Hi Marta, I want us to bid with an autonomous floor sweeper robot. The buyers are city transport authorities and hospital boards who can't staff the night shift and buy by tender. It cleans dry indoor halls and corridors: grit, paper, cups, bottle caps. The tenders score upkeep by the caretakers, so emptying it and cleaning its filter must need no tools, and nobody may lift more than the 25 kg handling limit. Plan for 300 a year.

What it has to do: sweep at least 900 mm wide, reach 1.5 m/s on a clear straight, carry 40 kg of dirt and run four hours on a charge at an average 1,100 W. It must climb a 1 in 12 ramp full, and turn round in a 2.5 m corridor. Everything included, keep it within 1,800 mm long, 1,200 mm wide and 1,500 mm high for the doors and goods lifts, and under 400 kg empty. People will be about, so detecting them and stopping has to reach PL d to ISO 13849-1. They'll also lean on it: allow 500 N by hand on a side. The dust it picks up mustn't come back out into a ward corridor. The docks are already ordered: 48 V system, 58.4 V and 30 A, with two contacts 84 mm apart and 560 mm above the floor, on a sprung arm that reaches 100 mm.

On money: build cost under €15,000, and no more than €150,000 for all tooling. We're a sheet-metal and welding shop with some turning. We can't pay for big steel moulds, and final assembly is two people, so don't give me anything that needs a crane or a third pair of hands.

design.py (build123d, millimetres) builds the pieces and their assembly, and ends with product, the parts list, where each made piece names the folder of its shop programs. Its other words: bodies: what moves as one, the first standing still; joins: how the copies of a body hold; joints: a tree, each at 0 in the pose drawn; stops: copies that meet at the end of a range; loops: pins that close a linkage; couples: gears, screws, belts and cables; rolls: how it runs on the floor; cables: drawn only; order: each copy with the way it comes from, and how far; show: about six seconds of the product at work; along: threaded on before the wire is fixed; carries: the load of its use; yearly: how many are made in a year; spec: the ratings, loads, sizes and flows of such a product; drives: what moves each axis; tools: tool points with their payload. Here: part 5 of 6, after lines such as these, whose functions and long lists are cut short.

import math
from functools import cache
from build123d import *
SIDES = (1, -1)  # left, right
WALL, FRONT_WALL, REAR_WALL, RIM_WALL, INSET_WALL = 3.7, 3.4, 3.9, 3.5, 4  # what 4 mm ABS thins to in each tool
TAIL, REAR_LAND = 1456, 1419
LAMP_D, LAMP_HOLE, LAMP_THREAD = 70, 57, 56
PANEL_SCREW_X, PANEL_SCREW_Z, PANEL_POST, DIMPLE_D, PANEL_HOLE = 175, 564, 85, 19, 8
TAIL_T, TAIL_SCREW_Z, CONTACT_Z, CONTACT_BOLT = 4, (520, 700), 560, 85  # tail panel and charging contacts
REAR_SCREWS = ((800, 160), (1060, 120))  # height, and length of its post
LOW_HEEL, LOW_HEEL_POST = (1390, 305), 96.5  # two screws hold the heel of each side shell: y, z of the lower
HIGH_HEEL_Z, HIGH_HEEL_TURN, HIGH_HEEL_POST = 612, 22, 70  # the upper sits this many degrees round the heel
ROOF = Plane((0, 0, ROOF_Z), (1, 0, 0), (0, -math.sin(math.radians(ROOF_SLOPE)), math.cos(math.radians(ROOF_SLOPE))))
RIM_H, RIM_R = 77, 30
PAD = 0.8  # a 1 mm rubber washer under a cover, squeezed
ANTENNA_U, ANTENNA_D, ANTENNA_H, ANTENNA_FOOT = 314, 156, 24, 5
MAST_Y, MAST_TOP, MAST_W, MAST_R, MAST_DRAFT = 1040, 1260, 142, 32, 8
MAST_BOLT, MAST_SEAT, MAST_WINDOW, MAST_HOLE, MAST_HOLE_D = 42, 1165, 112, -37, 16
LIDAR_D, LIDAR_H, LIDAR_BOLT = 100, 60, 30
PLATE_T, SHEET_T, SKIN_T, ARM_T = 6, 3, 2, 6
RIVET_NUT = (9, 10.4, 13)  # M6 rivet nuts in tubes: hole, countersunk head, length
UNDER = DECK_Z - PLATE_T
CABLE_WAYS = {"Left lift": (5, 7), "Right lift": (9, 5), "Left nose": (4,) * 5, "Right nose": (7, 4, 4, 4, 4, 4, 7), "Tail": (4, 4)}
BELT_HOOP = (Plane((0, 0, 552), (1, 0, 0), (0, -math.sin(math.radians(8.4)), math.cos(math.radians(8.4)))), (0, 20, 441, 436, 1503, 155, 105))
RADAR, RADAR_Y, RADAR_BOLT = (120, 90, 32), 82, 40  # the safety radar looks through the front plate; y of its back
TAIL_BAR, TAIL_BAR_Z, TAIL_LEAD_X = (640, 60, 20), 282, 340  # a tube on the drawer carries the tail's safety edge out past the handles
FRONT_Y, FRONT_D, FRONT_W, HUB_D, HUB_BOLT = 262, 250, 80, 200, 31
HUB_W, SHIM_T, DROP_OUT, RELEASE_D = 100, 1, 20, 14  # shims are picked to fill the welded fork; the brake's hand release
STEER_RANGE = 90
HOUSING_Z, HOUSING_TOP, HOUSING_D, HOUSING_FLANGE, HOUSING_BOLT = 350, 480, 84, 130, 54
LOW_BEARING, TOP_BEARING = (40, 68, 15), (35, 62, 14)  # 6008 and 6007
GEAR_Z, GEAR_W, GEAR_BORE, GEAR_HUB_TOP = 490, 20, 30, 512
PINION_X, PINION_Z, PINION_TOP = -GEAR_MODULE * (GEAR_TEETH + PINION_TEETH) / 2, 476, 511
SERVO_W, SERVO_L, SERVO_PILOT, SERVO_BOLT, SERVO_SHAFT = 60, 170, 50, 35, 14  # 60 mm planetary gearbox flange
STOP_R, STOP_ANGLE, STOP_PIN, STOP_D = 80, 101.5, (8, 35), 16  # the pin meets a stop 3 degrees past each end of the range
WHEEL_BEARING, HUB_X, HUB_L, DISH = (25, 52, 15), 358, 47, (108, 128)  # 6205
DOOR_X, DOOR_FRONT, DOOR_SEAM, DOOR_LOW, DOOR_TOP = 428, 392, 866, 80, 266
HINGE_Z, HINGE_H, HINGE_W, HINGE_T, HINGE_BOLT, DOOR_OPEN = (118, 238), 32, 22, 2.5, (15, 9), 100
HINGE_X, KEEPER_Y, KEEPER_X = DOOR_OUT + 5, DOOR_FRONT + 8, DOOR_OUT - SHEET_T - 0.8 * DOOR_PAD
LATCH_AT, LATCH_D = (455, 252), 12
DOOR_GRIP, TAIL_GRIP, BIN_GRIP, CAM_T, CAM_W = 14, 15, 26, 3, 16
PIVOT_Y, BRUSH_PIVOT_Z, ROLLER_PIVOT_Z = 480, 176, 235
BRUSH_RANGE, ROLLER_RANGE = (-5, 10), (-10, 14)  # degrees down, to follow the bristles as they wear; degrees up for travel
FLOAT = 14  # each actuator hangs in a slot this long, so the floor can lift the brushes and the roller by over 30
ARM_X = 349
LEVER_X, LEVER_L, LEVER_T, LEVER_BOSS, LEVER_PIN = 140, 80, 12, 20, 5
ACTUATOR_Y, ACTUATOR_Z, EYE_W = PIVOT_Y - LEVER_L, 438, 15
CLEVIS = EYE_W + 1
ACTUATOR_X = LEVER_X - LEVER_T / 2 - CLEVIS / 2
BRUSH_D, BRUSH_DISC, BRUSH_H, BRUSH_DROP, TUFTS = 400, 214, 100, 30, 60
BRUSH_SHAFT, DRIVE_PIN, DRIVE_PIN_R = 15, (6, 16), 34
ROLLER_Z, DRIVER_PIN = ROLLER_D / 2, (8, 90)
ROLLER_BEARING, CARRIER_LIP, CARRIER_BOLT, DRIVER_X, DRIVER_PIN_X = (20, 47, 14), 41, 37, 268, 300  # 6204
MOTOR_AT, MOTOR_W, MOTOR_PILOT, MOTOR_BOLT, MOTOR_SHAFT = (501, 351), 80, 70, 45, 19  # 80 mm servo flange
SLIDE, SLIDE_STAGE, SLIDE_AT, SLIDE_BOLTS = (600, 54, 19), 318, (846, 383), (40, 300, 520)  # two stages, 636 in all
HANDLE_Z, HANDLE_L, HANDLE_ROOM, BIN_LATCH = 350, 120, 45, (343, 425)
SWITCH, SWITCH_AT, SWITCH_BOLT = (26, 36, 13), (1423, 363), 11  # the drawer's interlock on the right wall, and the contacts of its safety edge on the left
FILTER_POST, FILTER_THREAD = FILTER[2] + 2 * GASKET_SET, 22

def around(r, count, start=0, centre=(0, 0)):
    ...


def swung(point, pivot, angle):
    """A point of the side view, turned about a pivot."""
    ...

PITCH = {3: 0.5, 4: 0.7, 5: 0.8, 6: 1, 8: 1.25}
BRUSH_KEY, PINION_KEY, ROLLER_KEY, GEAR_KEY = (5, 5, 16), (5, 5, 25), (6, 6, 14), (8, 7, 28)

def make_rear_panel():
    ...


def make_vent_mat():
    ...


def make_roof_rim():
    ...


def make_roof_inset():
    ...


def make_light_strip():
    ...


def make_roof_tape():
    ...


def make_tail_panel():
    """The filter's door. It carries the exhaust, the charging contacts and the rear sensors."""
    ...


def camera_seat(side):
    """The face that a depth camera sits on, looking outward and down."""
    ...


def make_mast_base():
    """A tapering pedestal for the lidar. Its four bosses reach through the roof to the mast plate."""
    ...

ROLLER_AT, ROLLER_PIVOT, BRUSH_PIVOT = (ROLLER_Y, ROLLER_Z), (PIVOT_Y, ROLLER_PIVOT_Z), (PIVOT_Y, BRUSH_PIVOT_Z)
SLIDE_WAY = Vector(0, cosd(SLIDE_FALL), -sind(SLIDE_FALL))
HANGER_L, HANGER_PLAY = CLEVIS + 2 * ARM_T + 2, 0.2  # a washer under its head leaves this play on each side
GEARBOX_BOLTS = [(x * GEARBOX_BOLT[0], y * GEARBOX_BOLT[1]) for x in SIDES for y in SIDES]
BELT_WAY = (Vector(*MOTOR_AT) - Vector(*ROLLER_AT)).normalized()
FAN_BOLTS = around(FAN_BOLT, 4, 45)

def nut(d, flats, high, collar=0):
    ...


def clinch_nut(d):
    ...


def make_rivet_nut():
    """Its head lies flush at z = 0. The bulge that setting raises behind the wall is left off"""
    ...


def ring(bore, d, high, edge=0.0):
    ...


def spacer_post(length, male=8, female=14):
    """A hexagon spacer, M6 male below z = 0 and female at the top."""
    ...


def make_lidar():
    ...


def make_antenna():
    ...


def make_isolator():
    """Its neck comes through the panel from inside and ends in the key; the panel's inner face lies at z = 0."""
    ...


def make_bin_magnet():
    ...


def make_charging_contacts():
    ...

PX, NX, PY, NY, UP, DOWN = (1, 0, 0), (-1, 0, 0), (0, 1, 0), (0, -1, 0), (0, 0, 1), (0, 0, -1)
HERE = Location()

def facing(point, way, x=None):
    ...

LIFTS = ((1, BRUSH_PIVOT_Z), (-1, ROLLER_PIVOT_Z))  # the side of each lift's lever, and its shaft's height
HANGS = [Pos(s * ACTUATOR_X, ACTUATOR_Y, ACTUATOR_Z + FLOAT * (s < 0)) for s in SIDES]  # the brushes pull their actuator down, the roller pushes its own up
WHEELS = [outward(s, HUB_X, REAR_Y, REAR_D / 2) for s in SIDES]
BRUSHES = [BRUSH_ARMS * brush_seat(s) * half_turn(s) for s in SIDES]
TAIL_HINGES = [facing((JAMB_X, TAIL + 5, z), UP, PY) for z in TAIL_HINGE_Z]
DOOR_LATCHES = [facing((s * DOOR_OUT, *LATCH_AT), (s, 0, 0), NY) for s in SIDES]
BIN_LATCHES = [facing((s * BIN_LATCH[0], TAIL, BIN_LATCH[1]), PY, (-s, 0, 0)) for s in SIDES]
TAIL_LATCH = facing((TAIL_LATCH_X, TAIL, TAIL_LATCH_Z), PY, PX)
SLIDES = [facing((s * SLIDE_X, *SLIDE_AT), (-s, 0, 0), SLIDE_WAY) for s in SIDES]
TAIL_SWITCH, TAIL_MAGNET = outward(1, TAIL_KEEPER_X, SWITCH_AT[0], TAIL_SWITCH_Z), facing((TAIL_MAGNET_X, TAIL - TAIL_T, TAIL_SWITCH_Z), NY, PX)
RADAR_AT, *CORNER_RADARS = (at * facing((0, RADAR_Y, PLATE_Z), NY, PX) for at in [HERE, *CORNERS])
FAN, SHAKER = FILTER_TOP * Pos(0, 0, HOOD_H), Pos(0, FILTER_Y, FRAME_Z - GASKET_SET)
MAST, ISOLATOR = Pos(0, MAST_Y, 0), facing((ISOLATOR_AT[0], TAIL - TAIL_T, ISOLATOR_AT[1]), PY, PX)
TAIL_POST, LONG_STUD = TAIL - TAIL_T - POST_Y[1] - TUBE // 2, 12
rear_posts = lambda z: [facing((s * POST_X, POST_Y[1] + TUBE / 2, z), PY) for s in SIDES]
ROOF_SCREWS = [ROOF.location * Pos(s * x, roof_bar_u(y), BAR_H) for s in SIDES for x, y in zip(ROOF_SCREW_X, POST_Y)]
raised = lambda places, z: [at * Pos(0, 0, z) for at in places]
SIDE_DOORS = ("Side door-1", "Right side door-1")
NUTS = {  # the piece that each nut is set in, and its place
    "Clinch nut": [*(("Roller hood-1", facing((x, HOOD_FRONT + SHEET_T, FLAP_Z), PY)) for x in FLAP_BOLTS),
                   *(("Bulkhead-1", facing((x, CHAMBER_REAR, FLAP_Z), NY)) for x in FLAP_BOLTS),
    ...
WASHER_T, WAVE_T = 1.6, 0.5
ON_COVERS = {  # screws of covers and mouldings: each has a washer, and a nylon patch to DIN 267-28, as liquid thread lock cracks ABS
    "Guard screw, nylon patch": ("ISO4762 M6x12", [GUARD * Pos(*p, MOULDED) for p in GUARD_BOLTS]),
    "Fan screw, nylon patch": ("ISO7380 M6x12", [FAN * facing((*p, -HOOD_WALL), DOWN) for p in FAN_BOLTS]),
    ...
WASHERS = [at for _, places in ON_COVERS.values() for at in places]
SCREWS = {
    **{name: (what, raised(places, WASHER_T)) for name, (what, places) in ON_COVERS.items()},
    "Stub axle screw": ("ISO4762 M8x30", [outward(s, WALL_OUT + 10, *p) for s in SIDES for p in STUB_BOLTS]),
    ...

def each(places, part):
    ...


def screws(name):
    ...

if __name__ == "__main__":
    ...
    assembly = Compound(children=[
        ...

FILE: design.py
        HERE * make_tail_panel(),  # Tail panel-1
        TAIL_MAGNET * make_bin_magnet(),  # Tail door magnet-1
        ISOLATOR * make_isolator(),  # Isolator-1
        facing((0, TAIL, CONTACT_Z), PY, PX) * make_charging_contacts(),  # Charging contacts-1
        *each(rear_posts(REAR_SCREWS[0][0]), spacer_post(REAR_SCREWS[0][1], LONG_STUD)),  # Long rear post
        *each(rear_posts(REAR_SCREWS[1][0]), spacer_post(REAR_SCREWS[1][1], LONG_STUD)),  # Short rear post
        HERE * make_rear_panel(),  # Rear panel-1
        HERE * make_vent_mat(),  # Vent mat-1
        ROOF.location * make_light_strip(),  # Light strip-1
        ROOF.location * make_roof_rim(),  # Roof rim-1
        ROOF.location * make_roof_tape(),  # Roof tape-1
        ROOF.location * make_roof_inset(),  # Roof inset-1
        ROOF.location * Pos(0, ANTENNA_U, RIM_H) * make_antenna(),  # Antenna-1
        ROOF.location * Pos(0, ANTENNA_U, RIM_H - INSET_WALL - 8) * nut(16, 24, 8),  # Antenna nut-1
        MAST * Pos(0, 0, MAST_SEAT) * make_mast_base(),  # Mast base-1
        MAST * Pos(0, 0, MAST_TOP) * make_lidar(),  # Lidar-1

        *each([at for _, at in NUTS["Clinch nut"]], clinch_nut(6)),  # Clinch nut
        *each([at for _, at in NUTS["Hinge nut"]], clinch_nut(4)),  # Hinge nut
        *each([at for _, at in NUTS["Switch nut"]], clinch_nut(4)),  # Switch nut
        *each([at for _, at in NUTS["Rivet nut"]], make_rivet_nut()),  # Rivet nut
        *each(WASHERS, ring(6.4, 12, WASHER_T)),  # Washer
        *each(raised(ROOF_SCREWS, PAD + RIM_WALL), ring(6.4, 12, WAVE_T)),  # Roof washer
        *screws("Guard screw, nylon patch"),  # Guard screw, nylon patch
        *screws("Fan screw, nylon patch"),  # Fan screw, nylon patch
        *screws("Camera screw, nylon patch"),  # Camera screw, nylon patch
        *screws("Mount screw, nylon patch"),  # Mount screw, nylon patch
        *screws("Front panel screw, nylon patch"),  # Front panel screw, nylon patch
        *screws("Rear panel screw, nylon patch"),  # Rear panel screw, nylon patch
        *screws("Tail screw, nylon patch"),  # Tail screw, nylon patch
        *screws("Contact screw, nylon patch"),  # Contact screw, nylon patch
        *screws("Lidar screw, nylon patch"),  # Lidar screw, nylon patch
        *screws("Mast screw, nylon patch"),  # Mast screw, nylon patch
        *screws("Gear cover screw, nylon patch"),  # Gear cover screw, nylon patch
        *screws("Heel screw, nylon patch"),  # Heel screw, nylon patch
        *screws("Service screw, nylon patch"),  # Service screw, nylon patch
        *screws("Stub axle screw"),  # Stub axle screw
        *screws("Hub screw, thread lock"),  # Hub screw, thread lock
        *screws("Housing screw, thread lock"),  # Housing screw, thread lock
        *screws("Servo screw, thread lock"),  # Servo screw, thread lock
        *screws("Hub motor screw, thread lock"),  # Hub motor screw, thread lock
        *screws("Pinion screw, thread lock"),  # Pinion screw, thread lock
        *screws("Brush screw, thread lock"),  # Brush screw, thread lock
        *screws("Shaft screw, thread lock"),  # Shaft screw, thread lock
        *screws("Gearmotor screw, thread lock"),  # Gearmotor screw, thread lock
        *screws("Carrier screw, thread lock"),  # Carrier screw, thread lock
        *screws("Motor screw, thread lock"),  # Motor screw, thread lock
        *screws("Cover screw, thread lock"),  # Cover screw, thread lock
        *screws("Skirt screw, thread lock"),  # Skirt screw, thread lock
        *screws("Flap screw, thread lock"),  # Flap screw, thread lock
        *screws("Lip screw, thread lock"),  # Lip screw, thread lock
        *screws("Hinge screw, thread lock"),  # Hinge screw, thread lock
        *screws("Tail hinge screw, thread lock"),  # Tail hinge screw, thread lock
        *screws("Cam screw, thread lock"),  # Cam screw, thread lock
        *screws("Bumper screw"),  # Bumper screw
        *screws("Radar screw, thread lock"),  # Radar screw, thread lock
        *screws("Handle screw, nylon patch"),  # Handle screw, nylon patch
        *screws("Slide screw, thread lock"),  # Slide screw, thread lock
        *screws("Drawer screw, thread lock"),  # Drawer screw, thread lock
        *screws("Switch screw, thread lock"),  # Switch screw, thread lock
        *screws("Magnet screw, nylon patch"),  # Magnet screw, nylon patch
        *screws("Deck box screw, thread lock"),  # Deck box screw, thread lock
        *screws("Shelf box screw, thread lock"),  # Shelf box screw, thread lock
        *screws("Shelf screw, thread lock"),  # Shelf screw, thread lock
        *screws("Board screw, nylon patch"),  # Board screw, nylon patch
        *screws("Foot screw, thread lock"),  # Foot screw, thread lock
        *screws("Deck lug screw, thread lock"),  # Deck lug screw, thread lock
        *screws("Side screw, thread lock"),  # Side screw, thread lock
        *screws("Flank screw, thread lock"),  # Flank screw, thread lock
        *screws("Roof screw, nylon patch"),  # Roof screw, nylon patch
    ])


# ======================================================================== product
def c(name, *numbers):
    return [f"{name}-{k}" for k in numbers or (1,)]


def upto(name, last, first=1):
    return c(name, *range(first, last + 1))


def made(material, finish, *names):
    return {name: {"folder": name.lower().replace(" ", "_"), "material": material, "finish": finish} for name in names}


def bought(what, finish, material, grams=None, *threads, **more):
    return {"bought": what, "finish": finish, "material": material, **({"grams": grams} if grams else {}),
            **({"threads": list(threads)} if threads else {}), **more}


def thread(d, z0, z1, at=(0, 0), male=False, pitch=None):
    return {"male": male, "d": d, "pitch": pitch or PITCH[d], "from": [*at, z0], "to": [*at, z1]}


def threads(d, z0, z1, points):
    return [thread(d, z0, z1, p) for p in points]


def post(length, male=8, female=14):
    return bought(f"hexagon spacer M6 x {length}, male and female, 13 across flats", "zinc steel", "free-cutting steel 11SMnPb30", None,
                  thread(6, 0, -male, male=True), thread(6, length, length - female))


def rings(name, number, size):
    what = "sealed ball bearing {}-2RS {} x {} x {}".format(number, *size)
    return {f"{name} {ring} ring": bought(what, "steel", "bearing steel 100Cr6") for ring in ("outer", "inner")}


STEEL, ALU, FRAME_PAINT, SKIRT_PAINT, BLACK_PAINT = "mild steel S235", "aluminium 6061-T6", "#3a3b3e paint", "#66676a paint", "#1c1c1e paint"
WHITE, GREY, BLACK = "#f4f4f4 paint", "#4e4f52 paint", "#1c1c1e plastic"
HUB_MOTOR = ("geared hub motor 48 V 800 W, planetary gearbox 20:1, 150 rpm, 45 N m, with bonded 250 x 80 tyre, two-channel encoder "
             "and 8 N m spring-applied brake with hand release lever")
SERVO = "servo gearmotor 48 V 200 W, planetary gearbox 25:1, 15 N m, with two-channel absolute safety encoder"
BRUSH_MOTOR = "geared brushless motor 48 V 90 W, hypoid gear 33:1, 85 rpm, 8.9 N m, with Hall encoder and lip seal"
ROLLER_MOTOR = "brushless motor 48 V 800 W, 2000 rpm, 3.8 N m, 80 mm flange, with Hall encoder"
ACTUATOR = "linear actuator 24 V 30 W, 750 N, 80 mm stroke, 15 mm/s, self-locking, with end switches and potentiometer"
BLOWER = "brushless motor 48 V 300 W with centrifugal fan, 3000 rpm, 900 m3/h, with Hall encoder"
LAMP, HINGE, DOOR_LATCH = "round LED lamp 70 mm, 24 V 8 W", "butt hinge 44 x 32 with 100 degree stop", f"quarter-turn latch M12, grip {DOOR_GRIP}"
BIN_LATCH_UNIT, TAIL_LATCH_UNIT = (f"quarter-turn latch M12 with wing knob, grip {grip}" for grip in (BIN_GRIP, TAIL_GRIP))
TELESCOPIC = "telescopic ball slide 600 x 54 x 19, three members, 636 travel, 90 kg a pair, with end stops"

pieces = {
    **made(STEEL, FRAME_PAINT, "Deck", "Side wall", "Cross tube", "Roller hood", "Bulkhead", "Battery stop", "Actuator lug", "Bumper lug", "Nose bracket",
           "Door keeper", "Foot plate", "Front post", "Rear post", "Lower rail", "Upper rail", "Roof bar", "Mast beam", "Mast post", "Mast plate",
           "Fork crown", "Fork leg", "Steering column", "Idler arm", "Drive arm", "Chamber cover", "Radar bracket", "Tail keeper", "Shaker bar",
           "Filter frame", "Battery keeper", "Shelf", "Bumper bar", "Bumper web", "Bumper stay", "Steering stop", "Cant hoop", "Belt hoop",
           "Splitter", "Deflector", "Heel tab"),
    "Sill rest": made(STEEL, FRAME_PAINT, "Door keeper")["Door keeper"], "Filter stop": made(STEEL, FRAME_PAINT, "Battery stop")["Battery stop"],
    **made(STEEL, SKIRT_PAINT, "Left wheel surround", "Right wheel surround", "Side door", "Right side door"),
    **made("structural steel S355", SKIRT_PAINT, "Left brush arm", "Right brush arm"),
    **made("aluminium 5052-H32", WHITE, "Tail panel", "Tail jamb", "Exhaust duct", "Duct lid", "Bin front"),
    **made("aluminium 6063-T6", WHITE, "Tail bar"),
    **made("spring steel", "zinc steel", "Filter spring"),
    **made(STEEL, "zinc steel", "Lift lever", "Skirt strip", "Flap strip", "Nose lug", "Side lug", "Service lug", "Lower flank lug", "Upper flank lug", "Hub shim"),
    **made("steel C45", "blackened steel", "Steering gear", "Steering pinion"),
    **made("steel C45", "zinc steel", "Stub axle", "Cross shaft", "Idler spindle", "Drive spindle"),
    **made(ALU, "aluminium", "Steering housing", "Bearing carrier", "Wheel spacer", "Hub washer", "Bin grip"),
    **made(ALU, BLACK_PAINT, "Brush flange"),
    **made(ALU, FRAME_PAINT, "Wheel rim"),
    **made("acetal (POM)", BLACK, "Pivot bush", "Roller driver"),
    **made("rubber NR", "#58595b rubber", "Side skirt", "Chamber flap", "Front flap", "Return lip"),
    **made("foam", "black foam", "Inlet gasket", "Filter gasket", "Bin gasket", "Duct gasket", "Tail seal"),
    **made("aluminium 5052-H32", "aluminium", "Bin", "Bin side", "Bin lid", "Drawer pan", "Drawer side"),
    **made("ABS", WHITE, "Nose shell", "Left side shell", "Right side shell", "Roof rim"),
    **made("ABS", GREY, "Front panel", "Left flank", "Right flank", "Rear panel"),
    **made("ABS", BLACK_PAINT, "Roof inset"),
    **made("ABS", BLACK, "Filter hood", "Plate bezel", "Button pocket", "Belt guard", "Gear cover"),
    **made("acrylic", "#9a9897 plastic", "Front plate"),
    **made("ABS", "#3a3b3e plastic", "Camera mount", "Mast base"),
    **made("FR4", "green", "Controller board"),
    **{name: {"bought": what} for name, (what, _) in SCREWS.items()},
    **rings("Wheel bearing", 6205, WHEEL_BEARING), **rings("Roller bearing", 6204, ROLLER_BEARING),
    **rings("Lower steering bearing", 6008, LOW_BEARING), **rings("Upper steering bearing", 6007, TOP_BEARING),
    **{name: bought("coiled spring pin ISO 8750 {} x {}".format(*size), "blackened steel", "spring steel")
       for name, size in (("Stop pin", STOP_PIN), ("Lever pin", (LEVER_PIN, 2 * LEVER_BOSS)), ("Drive pin", DRIVE_PIN), ("Driver pin", DRIVER_PIN))},
    "Washer": {"bought": "ISO7089 M6", "finish": "blackened steel"}, "Roof washer": {"bought": "DIN137 M6"}, "Shaker stud": {"bought": "STUD M6x16"},
    "Shaker nut": {"bought": "ISO7040 M6"}, "Buffer stud": {"bought": "STUD M6x25"}, "Bumper nut": {"bought": "ISO7040 M10"},
    "Hanger nut": {"bought": "ISO7040 M6"}, "Hanger washer": {"bought": "ISO7089 M6"}, "Hanger head washer": {"bought": "ISO7089 M8"},
    "Clinch nut": {"bought": "CLINCH M6"}, "Hinge nut": {"bought": "CLINCH M4"}, "Switch nut": {"bought": "CLINCH M4"},
    "Rivet nut": bought("blind rivet nut M6, knurled, small countersunk head", "zinc steel", STEEL, None, thread(6, -4, -RIVET_NUT[2])),
    "Stub axle nut": {"bought": "ISO7040 M8"}, "Latch nut": {"bought": "ISO4035 M12x1"}, "Antenna nut": {"bought": "ISO4035 M16x1.5"},
    "Board standoff": {"bought": "STANDOFF M3x12"},
    **{name: bought("parallel key DIN 6885 A {} x {} x {}".format(*size), "steel", "steel C45")
       for name, size in (("Gear key", GEAR_KEY), ("Pinion key", PINION_KEY), ("Brush key", BRUSH_KEY), ("Roller key", ROLLER_KEY), ("Motor key", ROLLER_KEY))},
    "Shaft washer": bought("washer DIN 9021 8.4 x 24 x 2", "zinc steel", STEEL),
    **{name: bought("washer DIN 440 6.6 x 22 x 2", "zinc steel", STEEL) for name in ("End washer", "Buffer washer")},
    "Column nut": bought("self-locking bearing nut KM6 M30 x 1.5", "steel", "steel C45", None, thread(GEAR_BORE, 0, 7, pitch=1.5)),
    **{name: bought(f"shoulder screw ISO 7379 8 x {length} M6", "blackened steel", "alloy steel 42CrMo4", None, thread(6, 0, -11, male=True))
       for name, length in (("Shoulder screw, thread lock", CLEVIS), ("Hanger screw", HANGER_L))},
    "Arm hand screw": bought("star knob screw M8 x 16", BLACK, "PA6-GF30", 32, thread(8, 0, -16, male=True)),
    **{name: bought("star knob screw M6 x 10", BLACK, "PA6-GF30", 14, thread(6, 0, -10, male=True)) for name in ("Cover hand screw", "Battery hand screw")},
    "Filter hand screw": bought("star knob screw M6 x 25", BLACK, "PA6-GF30", 17, thread(6, 0, -25, male=True)),
    "Filter post": post(FILTER_POST, female=FILTER_THREAD), "Front panel post": post(PANEL_POST), "Tail post": post(TAIL_POST, LONG_STUD),
    "Long rear post": post(REAR_SCREWS[0][1], LONG_STUD), "Short rear post": post(REAR_SCREWS[1][1], LONG_STUD),
    "Lower heel post": post(LOW_HEEL_POST), "Upper heel post": post(HIGH_HEEL_POST),
    "Rubber washer": bought("rubber washer 6.4 x 14 x 1", "black rubber", "rubber EPDM"),
    "Deck seal": bought("self-adhesive EPDM sponge strip 6 x 6, soft", "black foam", "foam"),
    "Vent mat": bought("open-cell air filter mat 430 x 110 x 10, class G4", "black foam", "foam"),
    "Slide shim": bought("slotted shim pack 30 x 30, six leaves of 0.5", "zinc steel", STEEL),
    "Shaker buffer": bought("anti-vibration bush for a 12 mm hole, 6 bore, 40 Shore A", "black rubber", "rubber NR"),
    "Grommet": bought("cable grommet for a 36 mm hole", "black rubber", "rubber EPDM"),
    **{f"{name} cable seal": bought("split sealing insert 30 mm, for cables of " + ", ".join(map(str, sorted(ways))), "black rubber", "rubber EPDM")
       for name, ways in CABLE_WAYS.items()},
    "Column grommet": bought("split cable grommet for a 24 mm hole, for cables of 4, 9", "black rubber", "rubber EPDM"),
    "Hood grommet": bought("cable grommet for an 8 mm hole", "black rubber", "rubber EPDM"),
    **{f"{name} lead grommet": bought(f"cable grommet for an 8 mm hole in {t} mm plate, 4 bore", "black rubber", "rubber EPDM")
       for name, t in (("Deck", PLATE_T), ("Drawer", TAIL_T), ("Scale", SHEET_T))},
    "Mast grommet": bought("cable grommet for a 16 mm hole", "black rubber", "rubber EPDM"),
    "Hub motor stator": bought(HUB_MOTOR, "dark grey paint", STEEL, 7000,
                               *(t for s in SIDES for t in threads(8, s * HUB_W / 2, s * (HUB_W / 2 - 13), around(HUB_BOLT, 4, 45)))),
    "Hub motor rotor": bought(HUB_MOTOR, "#2c2c2e paint", ALU, 4500), "Brake lever": bought(HUB_MOTOR, "zinc steel", STEEL),
    "Drive tyre": bought(HUB_MOTOR, "#3c3c3e rubber", "rubber NR"),
    "Rear tyre": bought("solid rubber tyre ring 200 x 68, with a key groove in its bore", "#48484a rubber", "rubber NR"),
    "Steering servo": bought(SERVO, BLACK_PAINT, ALU, 2200, *threads(5, 0, -12, around(SERVO_BOLT, 4, 45))),
    "Steering servo shaft": bought(SERVO, "steel", "steel C45", 150, thread(6, PINION_TOP - 1 - UNDER, PINION_TOP - 15 - UNDER)),
    "Lift actuator": bought(ACTUATOR, BLACK_PAINT, ALU, 850), "Lift actuator rod": bought(ACTUATOR, "stainless steel", "stainless steel 304", 200),
    "Brush gearmotor": bought(BRUSH_MOTOR, BLACK_PAINT, ALU, 2900, *threads(6, 0, 14, GEARBOX_BOLTS)),
    "Brush gearmotor shaft": bought(BRUSH_MOTOR, "steel", "steel C45", 200, thread(6, 1 - BRUSH_DROP, 15 - BRUSH_DROP)),
    "Side brush": bought("side brush 400 mm, polypropylene bristles", "#2e2e30 plastic", "PP", 900),
    "Roller brush": bought("roller brush 280 x 620, polypropylene bristles in chevrons", "#c9c25a plastic", "PP", 4800),
    "Roller motor": bought(ROLLER_MOTOR, BLACK_PAINT, ALU, 3500, *threads(6, 0, -14, around(MOTOR_BOLT, 4, 45))),
    "Roller motor shaft": bought(ROLLER_MOTOR, "steel", "steel C45", 240, thread(6, 40, 24)),
    "Motor pulley": bought("timing pulley HTD 5M, 24 teeth, 15 wide, bore 19", "aluminium", ALU),
    "Roller pulley": bought("timing pulley HTD 5M, 90 teeth, 15 wide, dished, bore 20", "aluminium", ALU),
    "Roller belt": bought("toothed belt HTD 835-5M-15, 5 mm pitch", "black rubber", "rubber CR"),
    "Hinge leaf": bought(HINGE, SKIRT_PAINT, "zinc"), "Hinge flap": bought(HINGE, FRAME_PAINT, "zinc"),
    **{f"Tail hinge {part}": bought(HINGE + ", white", WHITE, "zinc") for part in ("leaf", "flap")},
    "Door latch": bought(DOOR_LATCH, SKIRT_PAINT, "zinc", None, thread(LATCH_D, 0, -13.5, male=True, pitch=1)),

    "Door latch insert": bought(DOOR_LATCH, "blackened steel", STEEL, None, thread(4, 0.2 - DOOR_GRIP - CAM_T, 7 - DOOR_GRIP)),
    "Door latch cam": bought("cranked latch cam 40 with ramps", "zinc steel", STEEL),
    "Tail latch cam": bought("cranked latch cam 40 with one long ramp", "zinc steel", STEEL),
    **{name: bought(what, "chrome", "zinc", None, thread(LATCH_D, 0, 0.5 - grip, male=True, pitch=1))
       for name, what, grip in (("Bin latch", BIN_LATCH_UNIT, BIN_GRIP), ("Tail latch", TAIL_LATCH_UNIT, TAIL_GRIP))},
    **{name: bought(what, "chrome", STEEL, None, thread(4, 0.2 - grip - CAM_T, 7 - grip))
       for name, what, grip in (("Bin latch insert", BIN_LATCH_UNIT, BIN_GRIP), ("Tail latch insert", TAIL_LATCH_UNIT, TAIL_GRIP))},
    "Bin latch cam": bought("wedge latch cam 30", "zinc steel", STEEL),
    "Slide channel": bought(TELESCOPIC, "zinc steel", STEEL, 850, *threads(6, 0, 4.5, [(x, 0) for x in SLIDE_BOLTS])),
    "Slide runner": bought(TELESCOPIC, "zinc steel", STEEL, 850),
    "Slide rail": bought(TELESCOPIC, "zinc steel", STEEL, 500, *threads(6, SLIDE[2], 10, [(x, 0) for x in SLIDE_BOLTS])),
    **{name: bought("coded magnetic safety switch 24 V, two channels", "#e0b400 plastic", "PBT-GF30", 40) for name in ("Bin switch", "Tail door switch")},
    **{name: bought("coded magnet for a safety switch, with brass M4 inserts", "#e0b400 plastic", "PBT-GF30", 20,
                    *threads(4, 0, 8, [(0, s * SWITCH_BOLT) for s in SIDES])) for name in ("Bin magnet", "Tail door magnet")},
    "Brake lever switch": bought("inductive safety switch 24 V, two channels, PL d, 4 mm range", "#e0b400 plastic", "PBT-GF30", 40),
    "Drawer contact": bought("contact block with four sprung pins, 24 V 1 A, 5 mm travel", BLACK, "PBT-GF30", 30),
    "Drawer contact pad": bought("contact pad with four gold-plated faces and brass M4 inserts", BLACK, "PBT-GF30", 15,
                                 *threads(4, 0, 8, [(0, s * SWITCH_BOLT) for s in SIDES])),
    "Bin scale": bought("flat scale 250 x 340 x 25, 60 kg, which keeps its zero when switched on", BLACK, "ABS", 1400),
    "Scale display": bought("self-adhesive display for a flat scale, with two cells", BLACK, "ABS", 100),
    "Bin glide": bought("self-adhesive nylon glide strip 30 x 5", "white plastic", "PA6"), "Pad": {"bought": "FOOT 10x3"},
    "Bin handle": bought("bow handle 120 mm, 45 clear, with brass M6 inserts", BLACK, "PA6-GF30", None,
                         *threads(6, 0, 14, [(s * HANDLE_L / 2, 0) for s in SIDES])),
    "Panel filter": bought("pleated polyester panel filter 500 x 360 x 78, 4 m2", "white plastic", "PET", 2400),
    "Filter shaker": bought("brushless vibration motor 24 V 20 W", BLACK_PAINT, ALU, 450),
    "Fan": bought(BLOWER, "zinc steel", STEEL, 3600, *threads(6, 0, 8.5, FAN_BOLTS)), "Fan impeller": bought(BLOWER, "aluminium", ALU, 700),
    "Battery": bought("LiFePO4 battery 48 V 100 Ah with protection board, thermistor and charge gauge on CAN", "#24406e paint", STEEL, 38000),
    "Main driver": bought("brushless motor driver 48 V 25 A, 60 A peak, CAN, with safe torque off, stop input and brake output", "aluminium", ALU, 850),
    "Small driver": bought("brushless motor driver 48 V 8 A, 20 A peak, CAN", "black anodised aluminium", ALU, 200),
    "Contactor": bought("contactor 48 V 100 A, 24 V coil, with mirror contact", BLACK, "PBT-GF30", 430),
    "Precharge resistor": bought("precharge resistor 22 ohm 50 W with thermal cut-out", "aluminium", ALU, 90),
    "Sounder": bought("warning sounder 24 V 3 W, 85 dB", BLACK, "PA6-GF30", 80),
    "Fuse holder": bought("fuse holder with 80 A main fuse and 15 A auxiliary fuse", BLACK, "PBT-GF30", 120),
    "Charge fuse": bought("40 A fuse with ideal diode 60 V 50 A", BLACK, "PBT-GF30", 140),
    "Isolator": bought("battery isolator switch 60 V 200 A, 22 mm neck", "#c0202a plastic", "PA6-GF30", 150, thread(22, 0, 16, male=True, pitch=1)),
    "Busbar": bought("two-pole distribution block 48 V 100 A with six fused ways", "#b3261e plastic", "PBT-GF30", 260),
    "Computer": bought("fanless edge computer 24 V 60 W with inertial unit and camera ports", "black anodised aluminium", ALU, 2300),
    "Converter": bought("DC-DC converter 48 V to 24 V 300 W", "aluminium", ALU, 800),
    "Router": bought("Ethernet switch with 4G and satellite modem 24 V 8 W", FRAME_PAINT, ALU, 400),
    "Safety relay": bought("configurable two-channel safety relay 24 V, PL d, with safe speed, direction and angle monitor", "#e0b400 plastic", "PA6", 850),
    **{name: bought(f"hollow rubber safety edge 20 x 30, {length} long, two-channel contact strip, 20 overtravel, self-adhesive", "#48484a rubber", "rubber EPDM", grams)
       for name, length, grams in (("Safety edge", 1010, 400), ("Tail safety edge", TAIL_BAR[0], 250))},
    "Corner radar": bought("safety radar sensor 24 V 3 W, PL d, 120 degree field to 4 m, two switching outputs", BLACK, "PBT-GF30", 400,
                           *threads(6, 0, 11, [(s * RADAR_BOLT, 0) for s in SIDES])),
    "Blind spot radar": bought("safety radar sensor 24 V 3 W, PL d, 100 degree field to 5 m, two switching outputs and CAN", BLACK, "PBT-GF30", 400,
                               *threads(6, 0, 11, [(s * RADAR_BOLT, 0) for s in SIDES])),
    "Lamp": bought(LAMP, "aluminium", ALU, 200, thread(LAMP_THREAD, 0, -31, male=True, pitch=2)), "Lamp optic": bought(LAMP, "#17171f plastic", "PC"),
    "Lamp ring nut": bought("ring nut M56 x 2", BLACK, "PA6", None, thread(LAMP_THREAD, 0, 6, pitch=2)),
    "Ultrasonic sensor": bought("ultrasonic sensor 24 V 0.5 W, RS-485", BLACK, "PBT-GF30", 20),
    **{name: bought("wide-angle camera module 2 W", BLACK, ALU, 35) for name in ("Flank camera", "Rear camera")},
    "Depth camera": bought("depth camera 3 W", BLACK, ALU, 140, thread(6, 0, 9)),
    "Stop button": bought("emergency stop button 22 mm, latching, two channels", "#c0202a plastic", "PA6", 60, thread(22, 0, -14, male=True, pitch=1)),
    "Start button": bought("push button 22 mm, two contacts", "#35b04a plastic", "PA6", 40, thread(22, 0, -14, male=True, pitch=1)),
    "Service socket": bought("USB panel socket 22 mm with cap", "#77787c plastic", "PA6", 30, thread(22, 0, -14, male=True, pitch=1)),
    "Button ring nut": bought("ring nut M22 x 1", BLACK, "PA6", None, thread(22, 0, 5, pitch=1)),
    "Charging contacts": bought("dock charging contacts 58.4 V 30 A, with brass M6 inserts", BLACK, "PA6-GF30", 450,
                                *threads(6, 0, 11, [(s * CONTACT_BOLT, 0) for s in SIDES])),
    "Light strip": bought("addressable LED neon strip 12 x 10, 24 V 20 W, PVC jacket", "#d01c24 plastic", "PVC"),
    "Roof tape": bought("self-adhesive hook-and-loop tape 10 wide, 4 thick when closed", BLACK, "PA6", 50),
    "Antenna": bought("4G and satellite antenna 150 mm, M16 stud", "white plastic", "ASA", 260, thread(16, 0, -16, male=True, pitch=1.5)),
    "Lidar": bought("16-line 3D lidar 24 V 10 W", "#3a3b3e paint", ALU, 830, *threads(6, 0, 10, around(LIDAR_BOLT, 4))),
}

bodies = {
    "chassis": c("Deck"),
    "fork": [*c("Fork crown"), *c("Fork leg", 1, 2), *c("Steering column"), *c("Gear key"), *c("Steering gear"), *c("Stop pin"), *c("Column nut"),
             *c("Lower steering bearing inner ring"), *c("Upper steering bearing inner ring"), *c("Hub motor stator"),
             *c("Hub shim", 1, 2), *upto("Hub motor screw, thread lock", 8), *c("Brake lever switch"), *c("Switch screw, thread lock", 5, 6)],
    "brake lever": c("Brake lever"),
    "drive wheel": c("Hub motor rotor") + c("Drive tyre"),
    "pinion": [*c("Steering servo shaft"), *c("Steering pinion"), *c("Pinion key"), *c("End washer"), *c("Pinion screw, thread lock")],
    "brush arms": [*c("Cross shaft"), *c("Lift lever"), *c("Lever pin"), *c("Shoulder screw, thread lock"), *c("Left brush arm"),
                   *c("Right brush arm"), *c("Shaft washer", 1, 2), *c("Shaft screw, thread lock", 1, 2), *c("Brush gearmotor", 1, 2),
                   *upto("Gearmotor screw, thread lock", 8)],
    "roller arms": [*c("Cross shaft", 2), *c("Lift lever", 2), *c("Lever pin", 2), *c("Shoulder screw, thread lock", 2), *c("Idler arm"),
                    *c("Drive arm"), *c("Shaft washer", 3, 4), *c("Arm hand screw"), *c("Shaft screw, thread lock", 3), *c("Bearing carrier", 1, 2),
                    *upto("Carrier screw, thread lock", 8), *upto("Roller bearing outer ring", 4), *c("Roller motor"),
                    *upto("Motor screw, thread lock", 4), *c("Roller belt"), *c("Belt guard"), *c("Guard screw, nylon patch", 1, 2), *c("Washer", 1, 2)],
    "roller": [*c("Roller brush"), *c("Idler spindle"), *c("Drive spindle"), *c("Roller driver", 1, 2), *c("Driver pin", 1, 2),
               *upto("Roller bearing inner ring", 4), *c("Roller key"), *c("Roller pulley"), *c("Shaft washer", 5, 6), *c("Shaft screw, thread lock", 4, 5)],
    "motor pulley": [*c("Roller motor shaft"), *c("Motor key"), *c("Motor pulley"), *c("End washer", 2), *c("Pinion screw, thread lock", 2)],
    "impeller": c("Fan impeller"),
    "bin": [*c("Drawer pan"), *c("Drawer side", 1, 2), *c("Slide rail", 1, 2), *upto("Drawer screw, thread lock", 6), *c("Bin glide", 1, 2),
            *c("Bin front"), *c("Bin handle", 1, 2), *upto("Handle screw, nylon patch", 4), *c("Bin latch", 1, 2), *c("Latch nut", 3, 4),
            *c("Bin magnet"), *c("Drawer contact pad"), *upto("Magnet screw, nylon patch", 4), *c("Tail bar"), *c("Tail safety edge"), *c("Drawer lead grommet"),
            *c("Bin scale", 1, 2), *c("Scale display", 1, 2), *c("Scale lead grommet", 1, 2),
            *c("Bin", 1, 2), *upto("Bin side", 4), *c("Bin lid", 1, 2), *c("Bin grip", 1, 2), *c("Bin gasket", 1, 2)],
    "tail door": [*c("Tail panel"), *c("Exhaust duct"), *c("Duct lid", 1, 2), *c("Duct gasket"), *c("Charging contacts"),
                  *c("Contact screw, nylon patch", 1, 2), *c("Washer", *(WASHERS.index(at) + 1 for at in ON_COVERS["Contact screw, nylon patch"][1])),
                  *c("Ultrasonic sensor", 7, 8), *c("Rear camera"), *c("Tail hinge flap", 1, 2), *upto("Tail hinge screw, thread lock", 8, 5),
                  *upto("Hinge nut", 24, 21), *c("Tail latch"), *c("Latch nut", 5), *c("Tail door magnet"), *c("Magnet screw, nylon patch", 5, 6)],
    "tail door cam": [*c("Tail latch insert"), *c("Tail latch cam"), *c("Cam screw, thread lock", 3)],
}
joins = [[a, b, "weld"] for a, b in [  # MIG fillets on steel, the long ones stitched from the middle outward; aluminium is TIG welded, the bins and the duct airtight
    *((f"Side wall-{k}", other) for k in (1, 2)
      for other in ["Deck-1", "Roller hood-1", "Bulkhead-1", f"Door keeper-{k}", *c("Sill rest", 2 * k - 1, 2 * k), *upto("Cross tube", 4)]),
    ("Side wall-1", "Left wheel surround-1"), ("Side wall-2", "Right wheel surround-1"), ("Roller hood-1", "Bulkhead-1"),
    *(("Deck-1", other) for other in ["Bulkhead-1", "Nose bracket-1", *c("Cross tube", 1, 2), *upto("Actuator lug", 4), *c("Bumper lug", 1, 2),
                                      *c("Steering stop", 1, 2), *upto("Battery stop", 4), "Battery keeper-1", "Filter stop-1", *upto("Radar bracket", 3)]),
    *((vane, other) for vane in c("Splitter", 1, 2) + c("Deflector", 1, 2) for other in ("Roller hood-1", "Bulkhead-1")),
    *zip(c("Lower rail", 1, 2), c("Heel tab", 1, 2)), ("Bin front-1", "Tail bar-1"),
    *((rib, bar) for rib in c("Bumper lug", 1, 2) for bar in c("Cross tube", 1, 2)),
    *((f"{end} post-{k}", other) for n, end in enumerate(("Front", "Rear")) for k in (1, 2)
      for other in (f"Foot plate-{2 * n + k}", f"Lower rail-{k}", f"Upper rail-{k}", f"Roof bar-{n + 1}", f"Cant hoop-{k}", f"Belt hoop-{k}")),
    c("Cant hoop", 1, 2), c("Belt hoop", 1, 2), ("Rear post-1", "Tail keeper-1"),
    *(("Mast beam-1", other) for other in ["Mast post-1", *c("Upper rail", 1, 2)]), ("Mast post-1", "Mast plate-1"),
    *(("Fork crown-1", other) for other in ["Steering column-1", *c("Fork leg", 1, 2)]),
    *((f"Bin-{k}", f"Bin lid-{k}") for k in (1, 2)), *(("Drawer pan-1", side) for side in c("Drawer side", 1, 2)),
    *((f"{name}-{k}", side) for k in (1, 2) for name in ("Bin", "Bin lid", "Bin grip") for side in c("Bin side", 2 * k - 1, 2 * k)),
    ("Tail panel-1", "Exhaust duct-1"), *((lid, other) for lid in c("Duct lid", 1, 2) for other in ("Tail panel-1", "Exhaust duct-1")),
    ("Bumper bar-1", "Bumper web-1"), *((other, stay) for other in ("Bumper bar-1", "Bumper web-1") for stay in c("Bumper stay", 1, 2))]]
joins += [[a, b, "press"] for a, b in [
    *((f"{end} steering bearing {ring} ring-1", seat) for end in ("Lower", "Upper")
      for ring, seat in (("outer", "Steering housing-1"), ("inner", "Steering column-1"))),
    ("Stop pin-1", "Steering gear-1"), ("Column grommet-1", "Gear cover-1"),
    *((other, f"Grommet-{k}") for k, name in enumerate(CABLE_WAYS, 1) for other in (f"{name} cable seal-1", "Deck-1")),
    *((f"Pivot bush-{k}", f"Side wall-{2 - k % 2}") for k in (1, 2, 3, 4)), *((standoff, "Shelf-1") for standoff in upto("Board standoff", 4)),
    *((pin, "Shaker bar-1") for pin in c("Shaker stud", 1, 2) + c("Buffer stud", 1, 2))]]
joins += [[f"Bin-{k}", f"Bin scale-{k}", "rests"] for k in (1, 2)]
joins += [[a, b, "glue"] for a, b in [  # methacrylate adhesive for lugs and mouldings, tape for foam and rubber, a sealant that can be cut for sensors and the light strip
    *(("Nose shell-1", other) for other in ["Plate bezel-1", *c("Nose lug", 1, 2)]), ("Plate bezel-1", "Front plate-1"),
    *(("Tail panel-1", other) for other in ["Rear camera-1", *c("Ultrasonic sensor", 7, 8)]),
    ("Left flank-1", "Button pocket-1"), ("Roof rim-1", "Light strip-1"),
    ("Roof rim-1", "Roof tape-1"), ("Roof tape-1", "Roof inset-1"),  # hooks on one, loops on the other: with the mast off, the inset peels away
    ("Bumper bar-1", "Safety edge-1"), ("Filter frame-1", "Filter gasket-1"), ("Deck-1", "Filter gasket-2"), ("Exhaust duct-1", "Duct gasket-1"),
    *(pair for k in (1, 2) for pair in (("Bulkhead-1", f"Inlet gasket-{k}"), (f"Bin lid-{k}", f"Bin gasket-{k}"), ("Drawer pan-1", f"Bin glide-{k}"),
                                        ("Drawer pan-1", f"Bin scale-{k}"), (f"Drawer side-{k}", f"Scale display-{k}"))),
    *zip(c("Door keeper", 1, 2) + upto("Sill rest", 4) + c("Tail keeper"), upto("Pad", 7)),
    ("Filter frame-1", "Filter hood-1"),  # a bead of sealant
    ("Rear panel-1", "Vent mat-1"),  # on dabs of hook tape, from which it peels for washing
    ("Deck-1", "Deck seal-1"), ("Tail bar-1", "Tail safety edge-1"),
    *(("Tail seal-1", other) for other in ["Tail seal-2", *c("Belt hoop", 1, 2)])]]
joins += [[f"{name}-{k}", host, "crimp" if name == "Rivet nut" else "press"] for name in NUTS for k, (host, _) in enumerate(NUTS[name], 1)]
UNLATCHED = {"left bin latch": 90, "right bin latch": 90}
joints = [
    {"name": "steering", "type": "hinge", "on": "chassis", "moves": "fork", "at": [0, FRONT_Y, HOUSING_Z], "axis": UP, "range": [-STEER_RANGE, STEER_RANGE]},
    {"name": "steering pinion", "type": "hinge", "on": "chassis", "moves": "pinion", "at": [PINION_X, FRONT_Y, UNDER], "axis": UP},
    {"name": "traction", "type": "hinge", "on": "fork", "moves": "drive wheel", "at": [0, FRONT_Y, FRONT_D / 2], "axis": PX},
    {"name": "brush lift", "type": "hinge", "on": "chassis", "moves": "brush arms", "at": [0, *BRUSH_PIVOT], "axis": NX, "range": BRUSH_RANGE},
    {"name": "roller lift", "type": "hinge", "on": "chassis", "moves": "roller arms", "at": [0, *ROLLER_PIVOT], "axis": PX, "range": ROLLER_RANGE},
    {"name": "roller", "type": "hinge", "on": "roller arms", "moves": "roller", "at": [0, *ROLLER_AT], "axis": NX},
    {"name": "roller motor", "type": "hinge", "on": "roller arms", "moves": "motor pulley", "at": [-ARM_X, *MOTOR_AT], "axis": NX},
    {"name": "fan", "type": "hinge", "on": "chassis", "moves": "impeller", "at": list(FAN.position), "axis": UP},
    {"name": "brake release", "type": "hinge", "on": "fork", "moves": "brake lever", "at": [-HUB_W / 2, FRONT_Y, FRONT_D / 2], "axis": NX,
     "range": [0, 90], "holds_by": ["Hub motor stator-1", "Brake lever-1"]},
    # the drawer comes out by the travel of the runners and its own together; then the bins lift out
    *({"name": name, "type": "slide", "on": on, "moves": name, "at": list(at.position), "axis": list(SLIDE_WAY), "range": [0, SLIDE_STAGE],
       "after": UNLATCHED | first, "holds_by": "hand"}
      for name, on, at, first in (("left runner", "chassis", SLIDES[0], {}), ("right runner", "chassis", SLIDES[1], {"left runner": SLIDE_STAGE}),
                                  ("bin", "left runner", SLIDES[0], {"left runner": SLIDE_STAGE, "right runner": SLIDE_STAGE}))),
    {"name": "tail door", "type": "hinge", "on": "chassis", "moves": "tail door", "at": list(TAIL_HINGES[0].position), "axis": UP,
     "range": [0, DOOR_OPEN], "after": {"tail door latch": 90}, "holds_by": "hand"},
    {"name": "tail door latch", "type": "hinge", "on": "tail door", "moves": "tail door cam", "at": list(TAIL_LATCH.position), "axis": PY,
     "holds_by": ["Tail latch-1", "Tail latch insert-1"]},
]
drives = [
    {"joint": "steering", "by": ["Steering servo-1", "Steering servo shaft-1"], "rated": 56, "peak": 150, "speed": 90},
    {"joint": "traction", "by": ["Hub motor stator-1", "Hub motor rotor-1"], "rated": 45, "peak": 130, "speed": 900, "brake": True},
    {"joint": "roller", "by": ["Roller motor-1", "Roller motor shaft-1"], "rated": 14, "peak": 30, "speed": 3200},
    {"joint": "fan", "by": ["Fan-1", "Fan impeller-1"], "rated": 0.95, "peak": 2, "speed": 18000},
]
loops = []
for k, (side, hand) in enumerate(zip(SIDES, ("left", "right")), 1):
    two, three, four = (2 * k - 1, 2 * k), range(3 * k - 2, 3 * k + 1), range(4 * k - 3, 4 * k + 1)
    lift, (_, pivot_z), hang = ("brush", "roller")[k - 1], LIFTS[k - 1], HANGS[k - 1].position
    down, up = (abs(math.dist(swung((ACTUATOR_Y, pivot_z), (PIVOT_Y, pivot_z), -side * angle), (hang.Y, hang.Z)) - hang.Z + pivot_z) - 0.05
                for angle in (BRUSH_RANGE, ROLLER_RANGE)[k - 1])
    bodies |= {
        f"{hand} wheel": [*c("Wheel rim", k), *c("Rear tyre", k), *c("Wheel bearing outer ring", *two)],
        f"{hand} brush": [*c("Side brush", k), *c("Brush flange", k), *c("Drive pin", *two), *c("Brush key", k), *c("Brush gearmotor shaft", k),
                          *c("End washer", k + 2), *c("Brush screw, thread lock", k)],
        f"{hand} door": [SIDE_DOORS[k - 1], *c("Hinge flap", *two), *(f"{name}-{n + 8}" for name in ("Hinge screw, thread lock", "Hinge nut")
                                                                       for n in four), *c("Door latch", k), *c("Latch nut", k)],
        f"{hand} door cam": [*c("Door latch insert", k), *c("Door latch cam", k), *c("Cam screw, thread lock", k)],
        f"{hand} bin cam": [*c("Bin latch insert", k), *c("Bin latch cam", k), *c("Cam screw, thread lock", k + 3)],
        f"{lift} actuator case": [*c("Lift actuator", k), *(f"Hanger {name}-{k}" for name in ("screw", "head washer", "washer", "nut"))],
        f"{lift} actuator rod": c("Lift actuator rod", k), f"{hand} runner": c("Slide runner", k)}
    joins += [[a, b, "press"] for a, b in [
        (f"Rear tyre-{k}", f"Wheel rim-{k}"), (f"Lever pin-{k}", f"Lift lever-{k}"), (f"Lever pin-{k}", f"Cross shaft-{k}"),
        (f"Driver pin-{k}", f"{('Idler', 'Drive')[k - 1]} spindle-1"), (f"Driver pin-{k}", f"Roller driver-{k}"),
        *(pair for n in two for pair in ((f"Wheel bearing outer ring-{n}", f"Wheel rim-{k}"), (f"Drive pin-{n}", f"Brush flange-{k}"),
                                         (f"Roller bearing outer ring-{n}", f"Bearing carrier-{k}")))]]
    joins += [[f"{hand.title()} side shell-1", other, "glue"] for other in upto("Side lug", 4) * (side > 0) + c("Ultrasonic sensor", *three)]
    joins += [[f"{hand.title()} flank-1", other, "glue"] for other in c("Lower flank lug", k) + c("Upper flank lug", *two) + c("Flank camera", *two)]
    joints += [
        {"name": f"{hand} wheel", "type": "hinge", "on": "chassis", "moves": f"{hand} wheel", "at": list(WHEELS[k - 1].position), "axis": PX},
        {"name": f"{hand} brush", "type": "hinge", "on": "brush arms", "moves": f"{hand} brush", "at": list(BRUSHES[k - 1].position),
         "axis": list(Plane(BRUSHES[k - 1]).z_dir * -side)},
        {"name": f"{lift} float", "type": "turn-slide", "on": "chassis", "moves": f"{lift} actuator case", "at": list(hang),
         "axis": [0, 0, side], "about": PX, "range": [0, FLOAT], "holds_by": "load"},
        {"name": f"{lift} actuator", "type": "slide", "on": f"{lift} actuator case", "moves": f"{lift} actuator rod",
         "at": [side * ACTUATOR_X, ACTUATOR_Y, ACTUATOR_Z - 150],
         "axis": [0, 0, side], "range": [-round(down, 1), round(up, 1)], "after": {f"{lift} float.slide": 0}},
        {"name": f"{hand} door", "type": "hinge", "on": "chassis", "moves": f"{hand} door", "at": [side * HINGE_X, DOOR_SEAM, HINGE_Z[0]],
         "axis": [0, 0, side], "range": [0, DOOR_OPEN],
         "after": {f"{hand} door latch": 90}, "holds_by": "hand"},
        {"name": f"{hand} door latch", "type": "hinge", "on": f"{hand} door", "moves": f"{hand} door cam", "at": list(DOOR_LATCHES[k - 1].position), "axis": PX,
         "holds_by": [f"Door latch-{k}", f"Door latch insert-{k}"]},
        {"name": f"{hand} bin latch", "type": "hinge", "on": "bin", "moves": f"{hand} bin cam", "at": list(BIN_LATCHES[k - 1].position), "axis": PY,
         "holds_by": [f"Bin latch-{k}", f"Bin latch insert-{k}"]}]
    loops += [{"between": [f"{lift} actuator rod", f"{lift} arms"], "at": [side * ACTUATOR_X, ACTUATOR_Y, pivot_z], "axis": PX}]
    drives += [{"joint": f"{hand} brush", "by": [f"Brush gearmotor-{k}", f"Brush gearmotor shaft-{k}"], "rated": 8.9, "peak": 20, "speed": 510},
               {"joint": f"{lift} actuator", "by": [f"Lift actuator-{k}", f"Lift actuator rod-{k}"], "rated": 750, "peak": 1000, "speed": 15,
                "brake": True}]


# ---- order of assembly
def put(names, way=None, travel=100, **more):
    return {"put": [names] if isinstance(names, str) else names, **({"from": list(way), "travel": travel} if way else {}), **more}


def group(name, steps, way=None, travel=100, **more):
    return [{"group": name, "steps": steps}, put("@" + name, way, travel, **more)]


def tighten(name, *numbers, further=5):
    """Steps for these screws and their washers, those that go in the same way together."""
    what, places = SCREWS[name]
    ways = {}
    for k in numbers or range(1, len(places) + 1):
        ways.setdefault(tuple(round(v, 4) for v in Plane(places[k - 1]).z_dir), []).append(k)
    todo = []
    for way, ks in ways.items():
        if name in ON_COVERS:
            todo.append(put(c("Washer", *(WASHERS.index(ON_COVERS[name][1][k - 1]) + 1 for k in ks)), way, further + 5))
        todo.append(put(c(name, *ks), way, int(what.rpartition("x")[2]) + further))
    return todo


def set_nuts(name, only=None):
    """Steps for the nuts of that name, or for those in one piece."""
    ways = {}
    for k, (host, at) in enumerate(NUTS[name], 1):
        if only in (None, host):
            ways.setdefault(tuple(round(v, 4) for v in Plane(at).z_dir), []).append(k)
    return [put(c(name, *ks), way, 15) for way, ks in ways.items()]


def nutted(sheet):
    return [put(sheet), *set_nuts("Clinch nut", sheet), *set_nuts("Hinge nut", sheet), *set_nuts("Switch nut", sheet)]


def with_nuts(sheet, way, travel=100):
    return group(f"{sheet} with nuts", nutted(sheet), way, travel)


def bearing(name, k=1):
    return [f"{name} outer ring-{k}", f"{name} inner ring-{k}"]


OUT, IN = {1: PX, 2: NX}, {1: NX, 2: PX}
HANDS = {1: "Left", 2: "Right"}
ROOF_UP, ROOF_DOWN = tuple(ROOF.z_dir), tuple(-ROOF.z_dir)
order = [
    put("Deck-1"), put(c("Cross tube", 1, 2), DOWN), *with_nuts("Bulkhead-1", DOWN),
    *with_nuts("Roller hood-1", NY, 500), put(["Splitter-1", *c("Deflector", 1, 2)], path=[[0, -10, -5], [0, 0, -400]]), put("Splitter-2", path=[[-10, -10, -5], [0, 0, -400]]),
    put([*upto("Actuator lug", 4), *c("Bumper lug", 1, 2)], DOWN),
    put("Side wall-1", PX), put(c("Cross tube", 3, 4), NX), put("Side wall-2", NX), put(upto("Radar bracket", 3), DOWN),
    put([*c("Steering stop", 1, 2), *upto("Battery stop", 4), "Battery keeper-1", "Filter stop-1"], UP, 40), *with_nuts("Nose bracket-1", UP),
    *(put([f"Door keeper-{k}", *c("Sill rest", 2 * k - 1, 2 * k)], OUT[k]) for k in OUT),
    *(step for k in OUT for step in with_nuts(f"{HANDS[k]} wheel surround-1", OUT[k], 120)), *(put(c("Pad", k, 2 * k + 1, 2 * k + 2), OUT[k], 20) for k in OUT),
    put([*upto("Grommet", 5), "Deck lead grommet-1"], UP, 20), put([f"{name} cable seal-1" for name in CABLE_WAYS], UP, 20), put("Deck seal-1", UP, 400),
    put(c("Inlet gasket", 1, 2), PY, 650), put("Filter gasket-2", UP, 20),
    put("Blind spot radar-1", NY), *(put(f"Corner radar-{k}", Plane(at).z_dir) for k, at in zip(OUT, CORNER_RADARS)), *tighten("Radar screw, thread lock"),
    put("Front flap-1", NY, 20), put("Flap strip-1", NY, 20), put("Chamber flap-1", PY, 20), put("Flap strip-2", PY, 20),
    *tighten("Flap screw, thread lock"), put("Return lip-1", path=[[0, -20, 0], [0, 0, -130]]), put("Flap strip-3", NY, 20), *tighten("Lip screw, thread lock")]
for k in OUT:
    order += [put(f"Stub axle-{k}", OUT[k], 130), put(upto("Stub axle nut", 4 * k, 4 * k - 3), PY, 20),
              *tighten("Stub axle screw", *range(4 * k - 3, 4 * k + 1)),
              *group(f"rear wheel {k}", [put(f"Wheel rim-{k}"), put(f"Rear tyre-{k}", OUT[k]), put(bearing("Wheel bearing", 2 * k - 1), IN[k], 30),
                                         put(f"Wheel spacer-{k}", OUT[k], 70), put(bearing("Wheel bearing", 2 * k), OUT[k], 50)], OUT[k], 120),
              put(f"Hub washer-{k}", OUT[k], 40), *tighten("Hub screw, thread lock", k), put(c("Pivot bush", k, k + 2), OUT[k], 30)]
for k in (2, 1):  # the roller's lift, then the side brushes'
    order += [put(f"Lift lever-{k}", NY, 500), put(f"Cross shaft-{k}", OUT[k], 760), put(f"Lever pin-{k}", DOWN, 45),
              put([f"Lift actuator-{k}", f"Lift actuator rod-{k}"], path=[[0, -25, 0], [0, 0, -40], [30 * IN[k][0], 0, 0], [0, 0, -450]]),
              put(f"Hanger head washer-{k}", IN[k], 20), put([f"Shoulder screw, thread lock-{k}", f"Hanger screw-{k}"], IN[k], 50),
              put(f"Hanger washer-{k}", OUT[k], 20), put(f"Hanger nut-{k}", OUT[k], 20)]
carrier = lambda k, arm: [put(f"Bearing carrier-{k}"), put(bearing("Roller bearing", 2 * k), IN[k], 40),
                          put(bearing("Roller bearing", 2 * k - 1), IN[k], 30), put(arm, IN[k], 20),
                          *tighten("Carrier screw, thread lock", *range(4 * k - 3, 4 * k + 1))]
spindle = lambda k, name: [put(name), put(f"Roller driver-{k}", IN[k], 60), put(f"Driver pin-{k}", UP, 100)]
skirt = lambda k: [*nutted(f"Chamber cover-{k}"), put(f"Side skirt-{k}", OUT[k], 20), put(f"Skirt strip-{k}", OUT[k], 20),
                   *tighten("Skirt screw, thread lock", *range(3 * k - 2, 3 * k + 1))]
order += [
    *group("right cover", skirt(2), NX, 130), *tighten("Cover screw, thread lock"),
    *group("drive arm", [*carrier(2, "Drive arm-1"), put(["Roller motor-1", "Roller motor shaft-1"], PX, 60), *tighten("Motor screw, thread lock")], NX, 270),
    put("Shaft washer-4", NX, 20), *tighten("Shaft screw, thread lock", 3),
    *group("drive spindle", spindle(2, "Drive spindle-1"), PX, 200), put("Roller key-1", path=[[0, 4, 0], [-40, 0, 0]]),
    put("Motor key-1", (0, BELT_WAY.X, BELT_WAY.Y), 15),
    put(["Roller pulley-1", "Motor pulley-1"], NX, 36), put(["Shaft washer-6", "End washer-2"], NX, 15),
    *tighten("Shaft screw, thread lock", 5), *tighten("Pinion screw, thread lock", 2),
    *group("steering head", [put("Steering housing-1"), put(bearing("Lower steering bearing"), DOWN, 30),
                             put(bearing("Upper steering bearing"), UP, 30)], UP, 150), *tighten("Housing screw, thread lock"),
    put(["Steering servo-1", "Steering servo shaft-1"], DOWN, 420), *tighten("Servo screw, thread lock"),
    *group("fork", [put("Fork crown-1"), put("Steering column-1", UP, 20), put(c("Fork leg", 1, 2), DOWN, 20),
                    put("Brake lever switch-1", NX, 20), *tighten("Switch screw, thread lock", 5, 6),
                    put(["Hub motor stator-1", "Hub motor rotor-1", "Drive tyre-1", "Brake lever-1"], DOWN, 200), put(c("Hub shim", 1, 2), path=[[0, 0, 60], [0, 100, 0]]),
                    *tighten("Hub motor screw, thread lock")], DOWN, 470),
    put(["Gear key-1", "Pinion key-1"], PX, 15), *group("gear", [put("Steering gear-1"), put("Stop pin-1", UP, 40)], UP, 60), put("Column nut-1", UP, 20),
    put("Steering pinion-1", UP, 50), put("End washer-1", UP, 15), *tighten("Pinion screw, thread lock", 1),
    *group("gear cover", [put("Gear cover-1"), put("Column grommet-1", UP, 20)], UP), *tighten("Gear cover screw, nylon patch")]
for k, seat in zip(OUT, map(Plane, BRUSHES)):
    order += [*group(f"brush arm {k}", [put(f"{HANDS[k]} brush arm-1"), put([f"Brush gearmotor-{k}", f"Brush gearmotor shaft-{k}"], seat.z_dir, 90),
                                        *tighten("Gearmotor screw, thread lock", *range(4 * k - 3, 4 * k + 1)), put(f"Brush key-{k}", seat.x_dir, 15),
                                        *group(f"brush flange {k}", [put(f"Brush flange-{k}"), put(c("Drive pin", 2 * k - 1, 2 * k), -seat.z_dir, 20)],
                                               -seat.z_dir, 30)], OUT[k], 300),
              put(f"Shaft washer-{k}", OUT[k], 20), *tighten("Shaft screw, thread lock", k)]
one_bin = lambda k: group(f"bin {k}", [put(f"Bin-{k}"), put(f"Bin side-{2 * k - 1}", PX), put(f"Bin grip-{k}", UP), put(f"Bin side-{2 * k}", NX),
                                       put(f"Bin lid-{k}", UP), put(f"Bin gasket-{k}", UP, 20)], UP, 350)
order += [
    *(put(upto("Slide shim", 3 * k, 3 * k - 2), IN[k], 20) for k in OUT),
    *group("drawer", [put("Drawer pan-1"), *(put(f"Drawer side-{k}", OUT[k]) for k in OUT),
                      *(put([f"Scale display-{k}", f"Scale lead grommet-{k}"], OUT[k], 20) for k in OUT), put(c("Bin scale", 1, 2), UP, 350),
                      *group("drawer front", [put("Bin front-1"), put("Tail bar-1", PY, 20), put("Drawer lead grommet-1", PY, 20),
                                              put("Tail safety edge-1", PY, 20)], PY, 20),
                      put(c("Bin handle", 1, 2), PY, 20),
                      *tighten("Handle screw, nylon patch", further=650), put(c("Bin glide", 1, 2), UP, 150),
                      put(c("Bin latch", 1, 2) + c("Bin latch insert", 1, 2), PY, 40), put(c("Latch nut", 3, 4), NY, 30),
                      *(put([f"Slide {member}-{k}" for member in ("channel", "runner", "rail")], OUT[k]) for k in OUT),
                      *tighten("Drawer screw, thread lock"), put("Bin magnet-1", NX, 40), put("Drawer contact pad-1", PX, 40),
                      *tighten("Magnet screw, nylon patch", 1, 2, 3, 4), *one_bin(1), *one_bin(2)], SLIDE_WAY, 650),
    *(put(upto("Slide shim", 3 * k + 6, 3 * k + 4), OUT[k], 20) for k in OUT), *tighten("Slide screw, thread lock"),
    put("Bin switch-1", NX, 40), put("Drawer contact-1", PX, 40), *tighten("Switch screw, thread lock", 1, 2, 3, 4),
    *(put(f"Bin latch cam-{k}", path=[[0, -3.5, 0], [0, 0, -20], [50 * OUT[k][0], 0, 0]]) for k in OUT), *tighten("Cam screw, thread lock", 4, 5),
    *group("bumper", [put("Bumper bar-1"), put("Bumper web-1", DOWN, 20), put(c("Bumper stay", 1, 2), UP, 40), put("Safety edge-1", NY, 170)], NY, 260),
    put(upto("Bumper nut", 4), NY, 20), *tighten("Bumper screw"),
    put(upto("Filter post", 4), UP, 20), put(upto("Filter spring", 4), UP), put("Panel filter-1", UP),
    *group("filter cover", [put("Filter frame-1"), put("Filter gasket-1", DOWN, 20), put(c("Shaker buffer", 1, 2), DOWN, 20),
                            *group("shaker", [put("Shaker bar-1"), put(c("Shaker stud", 1, 2) + c("Buffer stud", 1, 2), DOWN, 30),
                                              put("Filter shaker-1", UP, 20), put(c("Shaker nut", 1, 2), UP, 20)], DOWN, 60),
                            put(c("Shaker buffer", 3, 4), UP, 20), put(c("Buffer washer", 1, 2), UP, 20), put(c("Shaker nut", 3, 4), UP, 20),
                            put("Filter hood-1", UP), put("Hood grommet-1", UP, 20), put(["Fan-1", "Fan impeller-1"], UP, 30),
                            *tighten("Fan screw, nylon patch")], UP),
    put(upto("Filter hand screw", 4), UP, 30),
    put([*c("Main driver", 1, 2), *upto("Small driver", 4), *c("Contactor", 1, 2), "Precharge resistor-1", "Fuse holder-1", "Busbar-1",
         "Charge fuse-1"], UP, 250),
    *tighten("Deck box screw, thread lock"),
    # the lugs on the deck go on while a driver reaches them; the left shell is bonded to its two in place
    put(c("Side lug", 1, 2), UP), *(step for name in c("Service lug", 1, 2) for step in with_nuts(name, UP)), *tighten("Deck lug screw, thread lock", 3, 4, 5, 6),
    *group("cameras", [put("Camera mount-1"), *(put(f"Depth camera-{k}", camera_seat(s).z_dir, 30) for k, s in zip(OUT, SIDES)),
                       *tighten("Camera screw, nylon patch")], PY, 90), *tighten("Mount screw, nylon patch"),
    *group("upper frame", [put("Mast beam-1"), put("Mast post-1", UP), put("Mast plate-1", UP), *(put(f"Upper rail-{k}", OUT[k]) for k in OUT),
                           put(c("Front post", 1, 2), NY), put(c("Rear post", 1, 2), PY), put(upto("Foot plate", 4), DOWN),
                           *(put(f"Lower rail-{k}", OUT[k]) for k in OUT), put(c("Roof bar", 1, 2), ROOF_UP),
                           *(put([f"Cant hoop-{k}", f"Belt hoop-{k}"], OUT[k]) for k in OUT), *with_nuts("Tail keeper-1", PY),
                           *(step for k in OUT for step in with_nuts(f"Heel tab-{k}", OUT[k])),
                           *set_nuts("Rivet nut"), put("Pad-7", PY, 20), *(put(f"Tail seal-{k}", -BELT_HOOP[0].z_dir, 30) for k in (1, 2))], UP, 450),
    *tighten("Foot screw, thread lock", further=400), put("Mast grommet-1", UP, 20),
